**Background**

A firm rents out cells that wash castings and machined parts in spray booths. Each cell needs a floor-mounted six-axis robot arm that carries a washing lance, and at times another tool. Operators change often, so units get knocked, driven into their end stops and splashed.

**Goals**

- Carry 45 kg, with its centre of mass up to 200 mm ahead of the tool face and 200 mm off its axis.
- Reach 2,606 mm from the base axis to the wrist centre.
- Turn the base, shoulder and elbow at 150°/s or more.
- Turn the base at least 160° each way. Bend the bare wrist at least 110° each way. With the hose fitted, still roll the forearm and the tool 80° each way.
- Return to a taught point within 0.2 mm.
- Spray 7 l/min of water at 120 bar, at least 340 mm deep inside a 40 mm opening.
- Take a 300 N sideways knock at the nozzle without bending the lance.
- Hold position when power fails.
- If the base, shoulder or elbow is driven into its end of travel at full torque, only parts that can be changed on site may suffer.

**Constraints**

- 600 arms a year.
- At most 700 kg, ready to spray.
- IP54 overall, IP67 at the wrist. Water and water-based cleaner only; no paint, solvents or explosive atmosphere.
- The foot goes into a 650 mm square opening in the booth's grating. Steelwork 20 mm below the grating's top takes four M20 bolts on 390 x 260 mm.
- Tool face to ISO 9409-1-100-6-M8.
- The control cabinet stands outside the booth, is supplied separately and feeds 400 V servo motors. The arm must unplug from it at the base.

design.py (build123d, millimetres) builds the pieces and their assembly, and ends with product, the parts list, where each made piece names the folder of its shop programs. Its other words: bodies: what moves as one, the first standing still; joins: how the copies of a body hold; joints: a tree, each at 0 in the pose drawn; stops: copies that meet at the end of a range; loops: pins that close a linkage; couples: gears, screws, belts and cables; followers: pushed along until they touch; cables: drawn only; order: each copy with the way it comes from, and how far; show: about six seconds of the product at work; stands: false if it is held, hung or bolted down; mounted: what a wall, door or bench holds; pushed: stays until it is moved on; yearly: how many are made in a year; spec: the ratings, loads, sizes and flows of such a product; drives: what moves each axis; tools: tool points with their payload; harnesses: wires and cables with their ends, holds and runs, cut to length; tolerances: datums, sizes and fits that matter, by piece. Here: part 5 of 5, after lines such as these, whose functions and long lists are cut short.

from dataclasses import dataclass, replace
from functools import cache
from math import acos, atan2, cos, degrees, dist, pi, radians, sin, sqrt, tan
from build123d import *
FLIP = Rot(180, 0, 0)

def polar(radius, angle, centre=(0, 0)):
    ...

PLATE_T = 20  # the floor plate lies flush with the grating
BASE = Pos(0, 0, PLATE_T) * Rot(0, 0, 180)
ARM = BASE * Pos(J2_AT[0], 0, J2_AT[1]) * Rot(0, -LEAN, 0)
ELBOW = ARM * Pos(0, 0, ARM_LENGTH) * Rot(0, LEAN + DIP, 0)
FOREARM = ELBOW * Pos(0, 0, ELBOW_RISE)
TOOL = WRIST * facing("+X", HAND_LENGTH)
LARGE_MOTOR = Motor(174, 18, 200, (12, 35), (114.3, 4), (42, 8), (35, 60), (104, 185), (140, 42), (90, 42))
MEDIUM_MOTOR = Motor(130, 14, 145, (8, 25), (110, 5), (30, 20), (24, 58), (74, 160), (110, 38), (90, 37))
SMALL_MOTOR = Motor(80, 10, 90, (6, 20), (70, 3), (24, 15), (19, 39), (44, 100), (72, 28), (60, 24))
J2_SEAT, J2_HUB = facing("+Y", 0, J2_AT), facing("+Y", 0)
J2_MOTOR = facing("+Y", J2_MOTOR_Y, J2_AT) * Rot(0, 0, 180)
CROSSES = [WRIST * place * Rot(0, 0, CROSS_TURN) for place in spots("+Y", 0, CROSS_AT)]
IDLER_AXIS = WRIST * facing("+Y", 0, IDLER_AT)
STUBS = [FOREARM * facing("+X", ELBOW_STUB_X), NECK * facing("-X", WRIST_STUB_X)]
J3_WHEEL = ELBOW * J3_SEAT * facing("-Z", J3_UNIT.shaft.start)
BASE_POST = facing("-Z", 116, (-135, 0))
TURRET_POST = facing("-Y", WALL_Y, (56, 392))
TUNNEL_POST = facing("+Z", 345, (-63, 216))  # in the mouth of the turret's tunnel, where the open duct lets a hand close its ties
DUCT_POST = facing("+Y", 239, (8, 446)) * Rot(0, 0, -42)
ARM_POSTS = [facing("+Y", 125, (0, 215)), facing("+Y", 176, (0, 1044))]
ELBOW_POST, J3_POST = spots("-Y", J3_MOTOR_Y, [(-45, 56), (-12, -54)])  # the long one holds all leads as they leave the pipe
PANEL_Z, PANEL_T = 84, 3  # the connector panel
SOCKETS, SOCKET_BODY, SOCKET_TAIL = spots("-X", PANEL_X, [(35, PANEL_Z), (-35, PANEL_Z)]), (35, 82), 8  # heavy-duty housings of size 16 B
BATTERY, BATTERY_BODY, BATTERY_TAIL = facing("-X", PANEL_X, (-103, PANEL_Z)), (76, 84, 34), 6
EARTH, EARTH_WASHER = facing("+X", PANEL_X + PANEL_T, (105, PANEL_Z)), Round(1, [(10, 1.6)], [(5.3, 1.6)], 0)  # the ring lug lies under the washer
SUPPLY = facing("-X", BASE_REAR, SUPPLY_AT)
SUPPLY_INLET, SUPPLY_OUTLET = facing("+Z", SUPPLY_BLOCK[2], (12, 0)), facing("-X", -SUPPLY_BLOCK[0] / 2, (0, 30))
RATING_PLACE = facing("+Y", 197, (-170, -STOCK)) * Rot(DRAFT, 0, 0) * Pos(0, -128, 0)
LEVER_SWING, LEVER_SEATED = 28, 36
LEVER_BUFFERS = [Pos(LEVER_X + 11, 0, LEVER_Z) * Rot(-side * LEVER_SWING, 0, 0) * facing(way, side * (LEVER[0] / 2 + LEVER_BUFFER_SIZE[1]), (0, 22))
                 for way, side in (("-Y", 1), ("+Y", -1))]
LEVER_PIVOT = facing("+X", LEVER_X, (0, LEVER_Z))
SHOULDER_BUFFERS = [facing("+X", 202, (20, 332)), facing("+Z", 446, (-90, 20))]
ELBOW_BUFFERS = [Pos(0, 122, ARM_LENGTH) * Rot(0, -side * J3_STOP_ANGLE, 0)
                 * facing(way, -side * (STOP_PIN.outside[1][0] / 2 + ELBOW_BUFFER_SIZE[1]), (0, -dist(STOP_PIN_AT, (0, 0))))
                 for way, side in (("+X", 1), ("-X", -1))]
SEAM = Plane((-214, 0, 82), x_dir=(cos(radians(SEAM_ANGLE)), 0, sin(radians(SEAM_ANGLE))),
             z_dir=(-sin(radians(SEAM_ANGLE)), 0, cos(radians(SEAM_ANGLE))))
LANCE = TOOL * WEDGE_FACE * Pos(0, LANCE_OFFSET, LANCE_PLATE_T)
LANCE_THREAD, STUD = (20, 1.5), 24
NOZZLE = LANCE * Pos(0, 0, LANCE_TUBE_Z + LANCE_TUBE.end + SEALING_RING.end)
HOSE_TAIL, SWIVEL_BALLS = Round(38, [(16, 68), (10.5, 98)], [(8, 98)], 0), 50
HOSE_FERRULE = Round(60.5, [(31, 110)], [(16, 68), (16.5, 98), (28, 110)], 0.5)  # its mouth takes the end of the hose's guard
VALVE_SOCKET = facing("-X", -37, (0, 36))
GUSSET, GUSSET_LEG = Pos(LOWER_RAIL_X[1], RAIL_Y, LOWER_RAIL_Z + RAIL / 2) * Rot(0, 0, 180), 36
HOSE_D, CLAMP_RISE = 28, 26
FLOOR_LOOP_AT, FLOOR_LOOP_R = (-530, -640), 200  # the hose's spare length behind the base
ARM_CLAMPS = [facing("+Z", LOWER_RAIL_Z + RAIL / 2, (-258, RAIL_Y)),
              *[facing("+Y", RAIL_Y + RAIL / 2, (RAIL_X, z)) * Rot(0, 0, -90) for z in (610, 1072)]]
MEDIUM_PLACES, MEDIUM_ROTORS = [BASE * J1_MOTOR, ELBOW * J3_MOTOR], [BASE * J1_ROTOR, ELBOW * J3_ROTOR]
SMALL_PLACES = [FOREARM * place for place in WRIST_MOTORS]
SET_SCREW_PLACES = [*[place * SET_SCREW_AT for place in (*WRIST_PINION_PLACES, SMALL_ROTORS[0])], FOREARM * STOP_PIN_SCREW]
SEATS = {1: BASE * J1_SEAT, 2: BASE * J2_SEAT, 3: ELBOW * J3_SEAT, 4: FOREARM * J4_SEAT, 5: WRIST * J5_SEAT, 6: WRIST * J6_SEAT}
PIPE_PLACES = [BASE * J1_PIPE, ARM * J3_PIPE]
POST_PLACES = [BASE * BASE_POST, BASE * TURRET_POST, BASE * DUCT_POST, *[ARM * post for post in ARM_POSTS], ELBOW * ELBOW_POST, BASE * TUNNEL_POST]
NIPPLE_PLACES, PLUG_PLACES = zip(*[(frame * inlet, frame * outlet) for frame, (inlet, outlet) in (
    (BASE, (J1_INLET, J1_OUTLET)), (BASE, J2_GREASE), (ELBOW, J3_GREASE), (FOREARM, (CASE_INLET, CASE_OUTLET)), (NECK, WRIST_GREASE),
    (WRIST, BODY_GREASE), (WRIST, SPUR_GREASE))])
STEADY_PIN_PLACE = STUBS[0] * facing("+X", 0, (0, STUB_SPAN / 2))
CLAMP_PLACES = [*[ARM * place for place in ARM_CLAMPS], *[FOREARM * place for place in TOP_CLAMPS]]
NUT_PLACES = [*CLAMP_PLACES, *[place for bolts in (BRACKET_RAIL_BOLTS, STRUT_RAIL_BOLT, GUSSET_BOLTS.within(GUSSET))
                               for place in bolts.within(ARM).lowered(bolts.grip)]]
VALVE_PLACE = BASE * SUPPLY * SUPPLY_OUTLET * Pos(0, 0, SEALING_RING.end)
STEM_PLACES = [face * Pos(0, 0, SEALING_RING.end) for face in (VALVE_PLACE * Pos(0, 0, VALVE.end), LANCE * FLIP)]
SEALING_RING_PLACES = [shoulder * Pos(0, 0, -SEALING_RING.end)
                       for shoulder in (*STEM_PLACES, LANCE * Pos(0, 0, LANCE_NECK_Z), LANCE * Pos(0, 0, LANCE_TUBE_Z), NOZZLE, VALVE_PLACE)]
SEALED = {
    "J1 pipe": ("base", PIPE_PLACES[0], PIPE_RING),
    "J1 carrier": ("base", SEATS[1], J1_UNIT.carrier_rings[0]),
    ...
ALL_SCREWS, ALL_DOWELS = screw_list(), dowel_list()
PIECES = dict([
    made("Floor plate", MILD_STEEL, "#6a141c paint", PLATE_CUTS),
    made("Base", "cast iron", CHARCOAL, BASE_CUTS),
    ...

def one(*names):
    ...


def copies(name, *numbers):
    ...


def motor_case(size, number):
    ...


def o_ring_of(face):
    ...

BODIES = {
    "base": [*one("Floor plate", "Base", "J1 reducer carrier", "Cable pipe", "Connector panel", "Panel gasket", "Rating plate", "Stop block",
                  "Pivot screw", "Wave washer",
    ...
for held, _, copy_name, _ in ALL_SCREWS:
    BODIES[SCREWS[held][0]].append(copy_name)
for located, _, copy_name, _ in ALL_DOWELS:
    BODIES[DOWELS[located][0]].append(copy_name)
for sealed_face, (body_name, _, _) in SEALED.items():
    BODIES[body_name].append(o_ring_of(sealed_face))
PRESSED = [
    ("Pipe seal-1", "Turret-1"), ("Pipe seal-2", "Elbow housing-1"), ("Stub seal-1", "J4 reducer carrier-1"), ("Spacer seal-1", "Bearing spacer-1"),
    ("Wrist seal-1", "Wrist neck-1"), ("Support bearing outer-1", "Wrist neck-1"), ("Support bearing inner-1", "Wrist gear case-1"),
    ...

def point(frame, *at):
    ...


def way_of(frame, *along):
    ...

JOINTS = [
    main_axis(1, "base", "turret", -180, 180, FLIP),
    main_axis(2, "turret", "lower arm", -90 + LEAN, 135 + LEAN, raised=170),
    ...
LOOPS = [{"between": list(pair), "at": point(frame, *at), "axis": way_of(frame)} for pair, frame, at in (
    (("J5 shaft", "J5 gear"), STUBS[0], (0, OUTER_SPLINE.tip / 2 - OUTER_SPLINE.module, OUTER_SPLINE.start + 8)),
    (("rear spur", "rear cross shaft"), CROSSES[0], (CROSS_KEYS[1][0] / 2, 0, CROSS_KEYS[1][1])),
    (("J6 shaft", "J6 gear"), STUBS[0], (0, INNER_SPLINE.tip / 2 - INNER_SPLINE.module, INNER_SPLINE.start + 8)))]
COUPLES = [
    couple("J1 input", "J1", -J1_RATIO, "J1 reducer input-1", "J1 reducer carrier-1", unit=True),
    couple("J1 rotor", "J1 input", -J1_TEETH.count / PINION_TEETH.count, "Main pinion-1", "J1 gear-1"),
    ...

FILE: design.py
def drive(joint, size, number, rated, peak, speed, **more):
    return {"joint": joint, "by": [f"{size} stator-{number}", f"{size} rotor-{number}"], "rated": rated, "peak": peak, "speed": speed, "brake": True,
            **more}


# rated = the motor's standstill torque x the ratio x an efficiency of 0.72 to 0.85; peak is what an emergency stop asks.
# The top speeds are reached for a part of each move, in the motors' and reducers' short-time range; those of the wrist with a light tool.
# The J6 motor turns with J4 as well as with J5
DRIVES = [drive("J1", "Medium", 1, 1300, 4600, 180), drive("J2", "Large", 1, 3590, 9800, 180), drive("J3", "Medium", 2, 1350, 3600, 180),
          drive("J4", "Small", 1, 245, 600, 350), drive("J5", "Small", 2, 235, 600, 360, **{"with": "J4"}),
          drive("J6", "Small", 3, 135, 400, 600, **{"with": "J5"})]

# ---------------------------------------------------------------- order of assembly


def put(names, frame, travel, along=(0, 0, 1)):
    """Comes along the frame's Z, from above it, or from below if the travel is negative."""
    return {"put": [names] if isinstance(names, str) else names, "from": way_of(frame, *[v * travel for v in along]), "travel": abs(travel)}


def group(name, first, *steps):
    return {"group": name, "steps": [{"put": [first] if isinstance(first, str) else first}, *steps]}


def fasten(*holds, singly=False):
    """Screws that come from one side go in at one step."""
    steps = {}
    for key in holds:
        for what, (_, length, _), name, place in ALL_SCREWS:
            if what == key:
                steps.setdefault((name if singly else key, *[round(v, 3) for v in way_of(place)]), put([], place, length + 4))["put"].append(name)
    return steps.values()


def pin(locates, travel=25):
    found = [(name, place) for what, _, name, place in ALL_DOWELS if what == locates]
    return put([name for name, _ in found], found[0][1], travel)


def bearing(name, number):
    return [f"{name} bearing {ring}-{number}" for ring in ("inner", "outer")]


def seal(*faces):
    """O-rings are laid in their grooves with grease."""
    return [put(o_ring_of(face), SEALED[face][1], -70 * SEALED[face][2].side) for face in faces if face in SEALED]


def reducer(number, *steps):
    joint = f"J{number}"
    return group(f"{joint} reducer", [f"{joint} reducer {part}-1" for part in ("case", "carrier", "input")],
                 *seal(f"{joint} case", f"{joint} carrier"), *steps)


def servo(name, size, number, *steps):
    return group(name, [*motor_case(size, number), f"{size} rotor-{number}"], *seal(name), *steps)


def main_servo(joint, number):
    place = MEDIUM_ROTORS[number - 1]
    return servo(f"{joint} motor", "Medium", number, put(f"Main pinion-{number}", place, 50), put(f"End washer-{number}", place, 20),
                 *fasten(f"{joint} pinion"))


def cartridge(name, n, *steps):
    """An outer stub shaft with its first bearing and its key."""
    stub, sideways = STUBS[n - 1], (1, 0, 0)
    return group(name, f"Outer stub-{n}", put(bearing("Stub", 2 * n - 1), stub, -35), put(f"Large key-{n}", stub, 20, sideways), *steps)


def nested(n, gear):
    """The inner stub shaft with its bearings and gear. It goes in last, as its gear covers the outer stub's end."""
    stub, sideways = STUBS[n - 1], (1, 0, 0)
    return [group(f"inner stub {n}", f"Inner stub-{n}", put(bearing("Nest", 2 * n - 1), stub, -22), put(f"Circlip-{n + 5}", stub, -20)),
            put(f"@inner stub {n}", stub, -195), put(bearing("Nest", 2 * n), stub, 40), put(f"Circlip-{n}", stub, 36),
            put(f"Small key-{n}", stub, 4, sideways), put(gear, stub, -20)]


def cross_shaft(n):
    axis, sideways = CROSSES[n - 1], (1, 0, 0)
    return [group(f"cross shaft {n}", f"Cross shaft-{n}", put(bearing("Spur", 2 * n - 1), axis, -25), put(f"Circlip-{n + 7}", axis, -20)),
            put(f"@cross shaft {n}", axis, -75), put(bearing("Spur", 2 * n), axis, 30),
            put(f"Small key-{2 * n + 1}", axis, 8, sideways), put(f"Small key-{2 * n + 2}", axis, 8, sideways),
            put(f"J6 mitre-{n + 1}", axis, -20), put(f"Wrist spur-{n}", axis, 25), put(f"Circlip-{n + 2}", axis, 12)]


def posts(*numbers):
    return [put(f"Tie post-{n}", POST_PLACES[n - 1], 12) for n in numbers]


def grease_fittings(*chambers):
    return [put(f"Grease {kind}-{n}", places[n - 1], 10) for n in chambers for kind, places in (("plug", PLUG_PLACES), ("nipple", NIPPLE_PLACES))]


def sealed_stud(copy, ring):
    """Screwed down on its sealing ring."""
    return [put(name, SEALING_RING_PLACES[ring - 1], 30) for name in (f"Sealing ring-{ring}", copy)]


def nuts(*slides):
    """Slot nuts slide in from a rail's end."""
    return [put(f"Slot nut-{n}", NUT_PLACES[n - 1], travel, (1, 0, 0)) for n, travel in slides]


LEFT, AHEAD = (0, 1, 0), (1, 0, 0)
ORDER = [
    {"put": one("Floor plate")},
    group("base", "Base-1", *posts(1), put("Grease plug-1", PLUG_PLACES[0], 10)),
    put("@base", BASE, 40), put(copies("Anchor washer", 1, 2, 3, 4), BASE, 10),
    *fasten("base"), pin("base", 60), put(copies("Eye bolt", 1, 2, 3, 4), BASE, 70),
    put("Rating plate-1", BASE * RATING_PLACE, 90), group("J1 pipe", "Cable pipe-1", *seal("J1 pipe")), put("@J1 pipe", BASE, 40), *fasten("J1 pipe"),
    reducer(1), put("@J1 reducer", BASE, 200), *fasten("J1 carrier"), put("J1 gear-1", BASE, 90), *fasten("J1 gear"),
    group("stop block", "Stop block-1", *[put(f"Lever buffer-{n}", BASE * place, 12) for n, place in enumerate(LEVER_BUFFERS, 1)]),
    put("@stop block", BASE, 70, AHEAD), *fasten("stop block"),
    *[put(copy, BASE * LEVER_PIVOT, 65) for copy in one("Wave washer", "Stop lever", "Pivot screw")],
    group("turret", "Turret-1", put("Pipe seal-1", BASE, -80), *posts(7), put("Grease nipple-1", NIPPLE_PLACES[0], 10), *grease_fittings(2)),
    put("@turret", BASE, 110), *fasten("turret", "turret wall"),
    main_servo("J1", 1), put("@J1 motor", BASE, 450), *fasten("J1 motor"),
    reducer(2), put("@J2 reducer", SEATS[2], 300), *fasten("J2 case"),
    servo("J2 motor", "Large", 1), put("@J2 motor", SEATS[2], -240), *fasten("J2 motor"),
    *[put(f"Shoulder buffer-{n}", BASE * place, 60) for n, place in enumerate(SHOULDER_BUFFERS, 1)],
    put("Lower arm-1", SEATS[2], 250), *fasten("hub outer", "hub inner"), put("Cup ring-1", SEATS[2], 30), put("V-ring-1", SEATS[2], 20),
    *[put(f"Elbow buffer-{n}", ARM * place, 20) for n, place in enumerate(ELBOW_BUFFERS, 1)],
    group("J3 pipe", "Cable pipe-2", *seal("J3 pipe")), put("@J3 pipe", PIPE_PLACES[1], 40), *fasten("J3 pipe"),
    put("Cable duct-1", SEATS[2], 50), *fasten("duct"), *posts(2, 3, 4, 5),
    reducer(3, put("J3 gear-1", J3_WHEEL, 20), *fasten("J3 gear")), main_servo("J3", 2),
    group("elbow", "Elbow housing-1", put("Pipe seal-2", SEATS[3], 90), put("@J3 reducer", SEATS[3], 80), *fasten("J3 case"), *posts(6),
          put("Long tie post-1", ELBOW * J3_POST, 20), *grease_fittings(3),
          *[put(copy, ELBOW, 20, AHEAD) for copy in one("Chin gasket", "Chin lid")], *fasten("chin lid"),
          put("@J3 motor", SEATS[3], -220), *fasten("J3 motor")),
    put("@elbow", SEATS[3], -200), *fasten("J3 carrier"),
    *[servo(f"J{n + 3} motor", "Small", n, put(pinion, SEATS[4], 30), put(f"Set screw-{screw}", SET_SCREW_PLACES[screw - 1], 10))
      for n, pinion, screw in ((1, "J4 pinion-1", 3), (2, "Wrist pinion-1", 1), (3, "Wrist pinion-2", 2))],
    group("gear case", "Gear case-1", *[put(f"@J{n} motor", SEATS[4], -75) for n in (4, 5, 6)],
          *fasten("wrist motors"), *grease_fittings(4), put("Stop pin-1", FOREARM, 55, LEFT), put("Set screw-4", SET_SCREW_PLACES[3], 15)),
    pin("gear case"), put("@gear case", SEATS[4], 270), *fasten("gear case"),
    cartridge("elbow cartridge", 1, put("J4 gear-1", SEATS[4], -55), put("J5 gear-1", STUBS[0], -25)),
    # The front bearing is pressed on by its inner ring, with the outer stub's rear end on the anvil
    reducer(4, put("@elbow cartridge", SEATS[4], -165), *fasten("J4 gear"), put("Stub seal-1", SEATS[4], 65), put(bearing("Stub", 2), SEATS[4], 55),
            *nested(1, "J6 gear-1")),
    put("@J4 reducer", SEATS[4], 75), *fasten("J4 case"),
    # Grease keeps the shim and the spring in the collar while it slides over that bearing
    group("collar", "Forearm collar-1", *[put(copy, SEATS[4], -35) for copy in ("Shim-3", "Bearing spring-1")], pin("forearm")),
    pin("collar"), put("@collar", SEATS[4], 100), *fasten("collar"), *seal("forearm"),

    group("J6 tube", "J6 tube-1", put("J6 sleeve-1", STUBS[0], -20), put("Steady bush-1", SEATS[4], 440), put("Spring pin-1", STEADY_PIN_PLACE, 30),
          put("J6 sleeve-2", STUBS[1], -20)),
    group("J5 tube", "J5 tube-1", put("J5 sleeve-1", STUBS[0], -20), put("J5 sleeve-2", STUBS[1], -20)),
    put("@J6 tube", SEATS[4], 35), put("@J5 tube", SEATS[4], 880), put("Forearm-1", SEATS[4], 870), *fasten("forearm", singly=True),
    group("spacer", "Bearing spacer-1", put("Spacer seal-1", STUBS[1], -15), put(o_ring_of("spacer"), STUBS[1], -25)),
    cartridge("wrist cartridge", 2, put("@spacer", STUBS[1], 125), put(bearing("Stub", 4), STUBS[1], 55), put("Shim-1", STUBS[1], -20),
              put("J5 driving mitre-1", STUBS[1], -25), *nested(2, "J6 mitre-1")),
    reducer(5, put("J5 driven mitre-1", SEATS[5], 25)), reducer(6, put("J6 mitre-4", SEATS[6], -20)), group("J5 cap", "J5 cap-1", *seal("J5 cap")),
    group("wrist gears", "Wrist gear case-1", put("Wear sleeve-1", IDLER_AXIS, -45), put("Idler pin-1", IDLER_AXIS, 35), *cross_shaft(1),
          *cross_shaft(2),
          put("Idler-1", IDLER_AXIS, 20), put(bearing("Spur", 5), IDLER_AXIS, 20), put("Circlip-5", IDLER_AXIS, 12)),
    group("wrist", "Wrist neck-1", put(bearing("Support", 1), SEATS[5], 25), put("Wrist seal-1", SEATS[5], 15),
          put("@wrist cartridge", STUBS[1], 150), put("Shim-2", STUBS[1], 70), put("Wrist body-1", SEATS[6], 180),
          put("@J5 reducer", SEATS[5], -70), *fasten("J5 carrier"), put("@J5 cap", SEATS[5], -20), *fasten("J5 case"),
          put("@J6 reducer", SEATS[6], 35), *fasten("J6 case"), *seal("wrist gear case"), put("@wrist gears", SEATS[5], 70),
          *fasten("wrist gear case"),
          put("Wrist gasket-1", SEATS[5], 20), put("Wrist lid-1", SEATS[5], 20), *fasten("wrist lid"), pin("flange"), put("Tool flange-1", TOOL, 20),
          *fasten("flange"), put("Tool dowel-1", TOOL, 20), *grease_fittings(5, 6, 7), *seal("neck")),
    pin("neck"), put("@wrist", SEATS[4], 80), *fasten("neck", singly=True),
    group("panel", "Connector panel-1", put([*copies("Panel socket", 1, 2), "Battery box-1"], BASE, -20, AHEAD),
          put("Earth lock washer-1", BASE * EARTH, 10),
          *fasten("sockets", "battery box", "earth"), put("Earth nut-1", BASE * EARTH, -10)),
    put("Panel gasket-1", BASE, -40, AHEAD), put("@panel", BASE, -60, AHEAD), *fasten("panel"),
    put("Turret gasket-1", BASE, -300, LEFT), put("Deck strip-1", BASE, -200, LEFT), put("Turret cover-1", BASE, -300, LEFT), *fasten("turret cover"),
    put("Splash strip-1", BASE, -20, LEFT), *fasten("splash strip"),
    put("Duct gasket-1", BASE, 40, LEFT), put("Duct lid-1", BASE, 40, LEFT), *fasten("duct lid"),
    put(one("Shoulder gasket", "Head gasket"), BASE, 80, LEFT), put(one("Shoulder lid", "Head lid"), BASE, 80, LEFT),
    *fasten("shoulder lid", "head lid"), put("Blanking plug-1", BASE, 15, LEFT),
    *[put(copy, BASE, -130, LEFT) for copy in one("Elbow side gasket", "Elbow side cover")], *fasten("side cover"),
    *[put(copy, ELBOW * SEAM.location, 130) for copy in one("Elbow top gasket", "Elbow top cover")], *fasten("top cover"),
    put("Top rail-1", FOREARM, 30), *nuts((4, -60), (5, 400), (6, 40)), *fasten("top rail"), put(copies("Hose clamp", 4, 5, 6), FOREARM, 30),
    *fasten("top clamps"),
    group("arm rails", "Long rail-1", *nuts((2, 500), (3, 40), (9, 50), (11, 130)), put("Lower rail-1", ARM, -30, AHEAD), *fasten("lower rail"),
          *nuts((10, 420), (1, -160)),
          put("Gusset-1", ARM * GUSSET, 30, (1, 0, 1)), *fasten("gusset"), put("Upper rail-1", ARM, 30), *fasten("upper rail"),
          *nuts((7, 60), (8, -50)),
          put(copies("Rail bracket", 1, 2), ARM, -30, LEFT), *fasten("bracket feet"), put("Rail strut-1", ARM, -30, LEFT), *fasten("strut head"),
          *[put(f"Hose clamp-{n}", CLAMP_PLACES[n - 1], 30) for n in (1, 2, 3)], *fasten("arm clamps")),
    put("@arm rails", ARM, 160, LEFT), *fasten("brackets", "strut foot"),
    group("tool holder", "Tool adapter-1", pin("wedge"), put("Tool wedge-1", TOOL, 20), *fasten("wedge")),
    put("@tool holder", TOOL, 20), *fasten("adapter"),
    group("lance", "Lance plate-1", pin("lance plate"), put("Lance head-1", LANCE, 20), *fasten("lance head"),
          *sealed_stud(["Hose stem-2", "Hose tail-2"], 2),
          *sealed_stud("Lance neck-1", 3), *sealed_stud("Lance tube-1", 4), *sealed_stud("Spray nozzle-1", 5)),
    {"put": ["@lance"], "path": [[10 * v for v in way_of(LANCE)], [100 * v for v in way_of(LANCE, *LEFT)]]}, *fasten("lance plate"),
    put("Supply block-1", BASE * SUPPLY, 30), *fasten("supply block"), *sealed_stud("Process valve-1", 6),
    *sealed_stud(one("Hose stem", "Hose tail"), 1)]

# ---------------------------------------------------------------- harnesses
# The controller stands in its own cabinet with the breaker, the amplifiers' overload trips and the stop circuit,
# and reaches the arm by the two sockets of the panel.
# Socket 1: 400 V three-phase from the six servo amplifiers (J1 9 A, J2 22 A, J3 9 A, J4 to J6 3.5 A each),
#           and 90 V DC, 0.4 A a brake, from the brake outputs; a brake holds when its supply drops.
# Socket 2: 5 V, 0.3 A an encoder, and a twisted serial pair from each to its axis card.
# The battery box on the panel gives 6 V to the encoders, so that they keep their count without power.
# The main motors give 1.35 N m an amp and induce 350 V at 4230 rpm; the wrist motors 0.91 N m an amp, and 325 V at 5850 rpm.
# The process valve takes 24 V, 1.25 A from an output of the cabinet by a cable of its own; the stop circuit drops it too.

# axis: size, copy, motor, place, phase wire, amps
SERVOS = {"J1": ("Medium", 1, MEDIUM_MOTOR, MEDIUM_PLACES[0], "AWG14", 9), "J2": ("Large", 1, LARGE_MOTOR, BASE * J2_MOTOR, "6 mm2", 22),
          "J3": ("Medium", 2, MEDIUM_MOTOR, MEDIUM_PLACES[1], "AWG14", 9),
          **{f"J{n + 3}": ("Small", n, SMALL_MOTOR, SMALL_PLACES[n - 1], "AWG18", 3.5) for n in (1, 2, 3)}}
PLUGS = {"Large": ("M40 6", "M12 8"), "Medium": ("M23 6", "M12 8"), "Small": ("Mini-Fit 2x3", "Micro-Fit 2x3")}
ENCODER_SUPPLY = [(1, "+5V", "red", 0.3), (2, "0V", "black", 0.3), (5, "+6V", "orange", 0.01), (6, "0VB", "grey", 0.01)]  # pin, net, colour, amps
ENCODER_DATA = [(3, "SD", "white", 0.02), (4, "/SD", "blue", 0.02)]
TIE_GAP = {1: 12, -1: 10.5}  # from a post's axis to the power bundle on one side, and to the encoders' on the other
FORKS = {1: (17, -8, 347), -1: (12, -30, 368)}  # over the J1 pipe, where each trunk parts for the two ties that hold it on the turret


def plug(axis, socket, leaves=None):
    """A motor's power plug (socket 0) or encoder plug (socket 1); it is angled if its cable leaves sideways."""
    size, number, motor, place, _, _ = SERVOS[axis]
    mouth, small = place * motor.sockets[socket], motor is SMALL_MOTOR
    end = {"on": f"{size} {'encoder' if small or socket else 'brake'}-{number}", "by": PLUGS[size][socket],
           "at": point(mouth), "out": way_of(mouth), "keyed": f"coding and sleeve {axis}"}
    return {**end, "exit": leaves, "fitted_in_place": True} if leaves else {**end, "row": way_of(mouth, *LEFT)}


def panel_socket(number, pins, amps):
    back = BASE * SOCKETS[number - 1] * Pos(0, 0, -SOCKET_TAIL) * FLIP
    return {"on": "Connector panel-1", "drawn": f"Panel socket-{number}", "by": f"heavy-duty {pins}", "at": point(back), "out": way_of(back),
            "amps": amps, "fitted_in_place": True, "keyed": "coding pins"}


def tie(post, frame, at, along):
    return {"tie": post, "at": point(frame, *at), "along": way_of(frame, *along)}


def led(frame, *points):
    return [point(frame, *at) for at in points]


def coiled(count, radius, angles, heights):
    """Points of a loop round Z."""
    steps = [[start + (end - start) * k / (count - 1) for start, end in (angles, heights)] for k in range(count)]
    return [(*polar(radius, angle), z) for angle, z in steps]


def trunk(side):
    """The holds and the ways that both harnesses follow, one on each side of the posts."""
    s, gap = 10 * side, TIE_GAP[side] * side
    holds = {"base": tie("Tie post-1", BASE * BASE_POST, (0, -gap - side, 32), AHEAD),
             "fork": {"at": point(BASE, *FORKS[side]), "along": way_of(BASE, 0.15, -0.3, 1)},
             "turret": tie("Tie post-2", BASE * TURRET_POST, (*polar(TIE_GAP[side] - 1, 200 + 45 * side), 17), (0.55, 0.2, 1)),
             "tunnel": tie("Tie post-7", BASE * TUNNEL_POST, (gap, 0, 26), LEFT),
             "duct": tie("Tie post-3", BASE * DUCT_POST, (0, gap, 28), AHEAD),
             "shoulder": tie("Tie post-4", ARM * ARM_POSTS[0], (gap, 0, 27), (0, -1, 0)),
             "head": tie("Tie post-5", ARM * ARM_POSTS[1], (gap, 0, 34), (0, -1, 0.25)),
             "elbow": tie("Tie post-6", ELBOW * ELBOW_POST, (*polar(TIE_GAP[side] - 1, 55 - 45 * side), 36), (0, 0.35, -1)),
             "J3 tie": tie("Long tie post-1", ELBOW * J3_POST, (*polar(TIE_GAP[side] + 3, 85 + 30 * side), 94), (0, -0.15, 1))}
    ways = {("base", "fork"): led(BASE, *coiled(3, 72 + s, (130, 30), (65, 30)), (34 + s, -10, 42), (gap, 0, 110), (gap, 0, 220)),
            ("fork", "turret"): [],
            ("fork", "tunnel"): led(BASE, (gap - 15, 10 + s, 404 - s), (gap - 63, 110, 380)),
            ("tunnel", "duct"): led(BASE, (s - 36, 262, 392 - s)),
            ("duct", "shoulder"): [*led(BASE, (95 + s, 270, 505 - s)), *led(BASE * J2_SEAT, *coiled(5, 27, (45, -225), (262 - s, 135 - s))),
                                   *led(ARM, (s, 125, 100))],
            ("shoulder", "head"): led(ARM, (gap, 172, 500), (gap, 192, 800)),
            # The ties beyond the elbow's pipe are drawn tight with J3 at mid travel, so the wires twist 137 degrees each way
            ("head", "J3 tie"): [*led(ARM, (s, 226, 1105), (s, 190, 1150)), *led(ELBOW, (-s, 60, -2), (-s - 3, -25, -12))],
            ("J3 tie", "elbow"): led(ELBOW, (-s - 10, -145, -28), (-s - 12, -165, 20), (-s - 25, -125, 68))}
    return holds, ways


def runs(ways, lengths):
    """The runs that stand still are braided. Those that cross a joint lie loose, so that each wire twists by itself.
    The stretches along the axes alone would take 600 degrees a metre at J1, 660 at J2 and 460 at J3, and the loops round J1 and J2 ease them.
    The screened pairs bear 716, and the thickest single wire 934."""
    return [{"via": [start, length, *points, end], **({} if start in ("base", "duct", "head") else {"cover": "braid"})}
            for ((start, end), points), length in zip(ways.items(), lengths)]


def power_harness():
    holds, ways = trunk(1)
    down, earth = way_of(BASE, 0, 0, -1), BASE * EARTH
    leaves = {"J1": down, "J2": down, "J3": way_of(ELBOW, 0, 0.7, -0.7)}
    ends = {"panel": panel_socket(1, 40, 40), **{axis: plug(axis, 0, leaves.get(axis)) for axis in SERVOS},
            "earth": {"on": "Screw M5x10-1", "by": "ring M5", "at": point(earth), "out": way_of(BASE, 0, -1, 0), "row": way_of(earth)}}
    ways |= {("panel", "base"): led(BASE, (-220, 45, 55)), ("earth", "base"): led(BASE, (-270, 72, 88), (-210, 50, 110)),
             ("turret", "J1"): led(BASE, (45, -180, 385), (0, -235, 412)), ("turret", "J2"): led(BASE, (62, -170, 390), (35, -255, 440)),
             ("J3 tie", "J3"): [], ("elbow", "J4"): led(ELBOW, (-62, -20, 92), (-105, -35, 108)),
             ("elbow", "J5"): led(ELBOW, (-40, 2, 110), (-85, 30, 165), (-95, 50, 200)),
             ("elbow", "J6"): led(ELBOW, (-42, -5, 110), (-80, -12, 165), (-92, -28, 195))}
    wires = [["PE", "panel.37", "earth.1", "6 mm2 PTFE flex green-yellow"]]
    for k, (axis, (*_, gauge, amps)) in enumerate(SERVOS.items()):
        brake = "AWG20" if axis == "J2" else "AWG22"  # the least that its plug's contacts take
        cores = [*[(f"{axis} {phase}", f"{gauge} PTFE flex 600 V {colour}", amps) for phase, colour in zip("UVW", ("red", "white", "black"))],
                 ("PE", f"{gauge} PTFE flex 600 V green-yellow", 0), (f"{axis} BK+", f"{brake} PTFE flex orange", 0.4),
                 (f"{axis} BK-", f"{brake} PTFE flex grey", 0.4)]
        wires += [[net, f"panel.{6 * k + pin}", f"{axis}.{pin}", wire, load] for pin, (net, wire, load) in enumerate(cores, 1)]
    return {"name": "Power", "after": "Panel gasket-1", "ends": ends, "holds": holds, "runs": runs(ways, POWER_LENGTHS), "wires": wires}


def encoder_harness():
    holds, ways = trunk(-1)
    cells = BASE * BATTERY * Pos(0, 0, -BATTERY_TAIL) * FLIP
    leaves = {"J1": way_of(BASE, *AHEAD), "J2": way_of(BASE, 0, 0, -1)}
    ends = {"panel": panel_socket(2, 40, 10), **{axis: plug(axis, 1, leaves.get(axis)) for axis in SERVOS},
            "battery": {"on": "Battery box-1", "by": "lead", "at": point(cells), "out": way_of(cells)},
            "splice": {"by": "splice", "at": point(BASE, -250, -78, PANEL_Z + 8), "along": way_of(BASE, *LEFT)}}
    ways |= {("panel", "base"): led(BASE, (-220, -35, 58)), ("battery", "splice"): [], ("splice", "panel"): [],
             ("turret", "J1"): led(BASE, (50, -160, 420), (44, -205, 490), (20, -215, 548)),
             ("turret", "J2"): led(BASE, (66, -170, 404), (72, -260, 440), (70, -305, 500)),
             ("J3 tie", "J3"): led(ELBOW, (14, -145, -32), (20, -195, -10)), ("elbow", "J4"): led(ELBOW, (-75, -35, 92), (-115, -62, 108)),
             ("elbow", "J5"): led(ELBOW, (-58, -5, 110), (-100, 12, 160), (-100, 25, 205)),
             ("elbow", "J6"): led(ELBOW, (-58, -10, 110), (-100, -18, 160), (-105, -50, 198))}
    cables = [{"kind": "1x2x0.14 screened PTFE robot cable", "d": 2.8, "from": "panel", "to": axis,
               "cores": [[f"{axis} {net}", str(6 * k + pin), str(pin), colour, amps] for pin, net, colour, amps in ENCODER_DATA]}
              for k, axis in enumerate(SERVOS)]
    wires = [[net if pin > 4 else f"{axis} {net}", f"panel.{6 * k + pin}", f"{axis}.{pin}", f"AWG24 PTFE flex {colour}", amps]
             for k, axis in enumerate(SERVOS) for pin, net, colour, amps in ENCODER_SUPPLY]
    for pole, (net, colour) in enumerate((("+6V", "red"), ("0VB", "black")),
                                         1):  # each pole is spliced to six leads, crimped in with the encoders' cores
        wires += [[net, f"battery.{pole}", f"splice.{pole}", f"AWG22 {colour}", 0.06],
                  *[[net, f"splice.{pole}", f"panel.{6 * k + 4 + pole}", f"AWG26 {colour}", 0.01] for k in range(len(SERVOS))]]
    return {"name": "Encoders", "after": "Panel gasket-1", "ends": ends, "holds": holds, "runs": runs(ways, ENCODER_LENGTHS), "wires": wires,
            "cables": cables}


def valve_cable():
    mouth = VALVE_PLACE * VALVE_SOCKET
    ends = {"valve": {"on": "Process valve-1", "by": "M12 4", "at": point(mouth), "out": way_of(mouth), "exit": way_of(BASE, *AHEAD)},
            "cabinet": {"by": "open", "at": point(BASE, -225, -320, 5 - PLATE_T), "out": way_of(BASE)}}  # it goes on under the grating
    cable = {"kind": "2x0.5 PUR cable", "d": 4.5, "from": "cabinet", "to": "valve",
             "cores": [["spray +24V", "1", "4", "black", 1.25], ["spray 0V", "2", "3", "blue", 1.25]]}
    return {"name": "Valve", "ends": ends, "runs": [["valve", 190, "cabinet"]], "cables": [cable]}


POWER_LENGTHS = (655, 90, 275, 135, 640, 855, 440, 290, 215, 230, 280, 305, 95, 165, 235, 215)
ENCODER_LENGTHS = (660, 70, 295, 145, 645, 855, 422, 290, 215, 60, 65, 290, 330, 175, 175, 230, 240)
HARNESSES = [power_harness(), encoder_harness(), valve_cable()]

# ---------------------------------------------------------------- the process hose


def in_clamp(number):
    place = CLAMP_PLACES[number - 1]
    return ["lower arm" if number <= len(ARM_CLAMPS) else "elbow", point(place, 0, 0, CLAMP_RISE), way_of(place, *AHEAD)]


def hose_at(body, frame, at, along):
    return [body, point(frame, *at), way_of(frame, *along)]


# A compact two-braid hose, DN10, runs inside the 28 mm spiral guard. It carries the 7 litres a minute at 1.6 m/s, and may bend to R90.
# Its wire braid is crimped to both fittings, and so earths the lance to the base. The swivels take the twist out of it.
# Only they and the six clamps hold it; the other points shape its free loops. The loop on the floor gives J1 its length.
# The joints' ranges are the bare arm's. With the hose on, the cell's soft limits keep J4 and J6 within 90 degrees each way,
# and J5 between 90 up and 40 down, which take 910 of the 930 mm that lie beyond the last clamp, and bend it to about R91.
# They also keep J2 within 80 degrees back, where the lower rail still passes over the base.
# The cabinet watches them as safety-rated limits too, and past one it trips the stop circuit.
HOSE = {"d": HOSE_D, "finish": "black rubber", "through": [
    hose_at("base swivel", STEM_PLACES[0], (0, 0, HOSE_FERRULE.end), (0, 0, 1)),
    *[hose_at("base", BASE, (*polar(FLOOR_LOOP_R, angle, FLOOR_LOOP_AT), 0), (*polar(1, angle - 90), 0)) for angle in (-20, -80, -140, -200)],
    hose_at("base", BASE, (-690, -150, 52), (-0.2, 1, 0.35)),
    hose_at("base", BASE, (-765, 10, 135), (-0.6, 0.6, 0.55)),
    hose_at("turret", BASE, (-820, 125, 320), (0, 0.5, 1)),
    hose_at("lower arm", ARM, (-400, 312, 250), (1, 0.1, -0.45)), in_clamp(1),
    hose_at("lower arm", ARM, (-29, 352, 428), (0.5, 0, 1)), in_clamp(2), in_clamp(3),
    hose_at("lower arm", ARM, (-12, 325, 1295), (-0.2, -0.15, 1)),
    hose_at("lower arm", ARM, (35, 250, 1500), (0.6, -0.65, 0.75)),
    hose_at("elbow", ELBOW, (-320, 100, 268), (0.65, -0.5, 0.6)), in_clamp(4), in_clamp(5), in_clamp(6),
    hose_at("elbow", FOREARM, (890, 0, 208), (1, 0, 0.3)),
    hose_at("elbow", FOREARM, (1228, 0, 290), (1, 0, -0.15)),
    hose_at("lance swivel", STEM_PLACES[1], (0, 0, HOSE_FERRULE.end), (0, 0, -1))]}


def water_way(inlet, outlet):
    """The booth's pump gives 120 bar, and the nozzle 7 litres a minute while the process valve is open; its check valve keeps the hose full."""
    return {"of": "water", "bar": 120, "in": inlet, "out": outlet, "bore": 8}


def spraying(j1, j2, j3, seconds, j4=0, tilt=0, j6=0):
    """A move of the show. J5 keeps the lance plumb, unless it is tilted."""
    return {"move": {"J1": j1, "J2": j2, "J3": j3, "J4": j4, "J5": j3 - j2 + tilt, "J6": j6}, "seconds": seconds}


product = {
    "name": "Six-axis industrial robot arm, 45 kg, 2606 mm reach, with washing lance",
    "yearly": 600,
    "pieces": PIECES,
    "bodies": BODIES,
    "joins": [*[[*pair, "press"] for pair in PRESSED], ["Rating plate-1", "Base-1", "glue"], ["Deck strip-1", "Turret-1", "glue"],
              ["Cup ring-1", "Lower arm-1", "glue"], *[[f"{axis} sleeve-{n}", f"{axis} tube-1", "weld"] for axis in ("J5", "J6") for n in (1, 2)]],
    "tolerances": {"together": [["Floor plate", "Base"]]},  # their dowel holes take the last reamer with the base bolted down
    "joints": JOINTS,
    "stops": [{"joint": "stop lever", "at": at, "between": ["Stop lever-1", f"Lever buffer-{n}"]}
              for n, at in enumerate((-LEVER_SWING, LEVER_SWING), 1)],
    "followers": [{"joint": "stop lever", "between": one("Stop lever", "Turret"), "pushed": True}],
    "couples": COUPLES,
    "loops": LOOPS,
    "drives": DRIVES,
    "tools": [{"on": "Tool flange-1", "at": point(TOOL), "payload_kg": 45}],
    "harnesses": HARNESSES,
    "cables": [HOSE],
    "order": ORDER,
    "show": [spraying(-40, 55, 65, 1.4), spraying(0, 35, 38, 0.8), spraying(40, 55, 65, 0.8, j6=30), spraying(32, 85, 110, 0.9, j4=35, tilt=-20),
             spraying(-32, 85, 110, 1.3, j4=-35, tilt=-20, j6=-30), spraying(0, 30, 75, 0.9, tilt=-140), spraying(0, 0, 0, 1.1)],
    "stands": False,
    "mounted": ["Floor plate-1"],
    "spec": {"grams": 630000,  # 570 kg for the arm, 60 for the floor plate, rails and lance
             "ip": 54,
             "flows": [water_way(point(BASE * SUPPLY * SUPPLY_INLET, 0, 0, -2), point(STEM_PLACES[0], 0, 0, HOSE_TAIL.end - 2)),
                       water_way(point(STEM_PLACES[1], 0, 0, HOSE_TAIL.end - 2), point(NOZZLE, 0, 0, -STUD - 8))]},
}
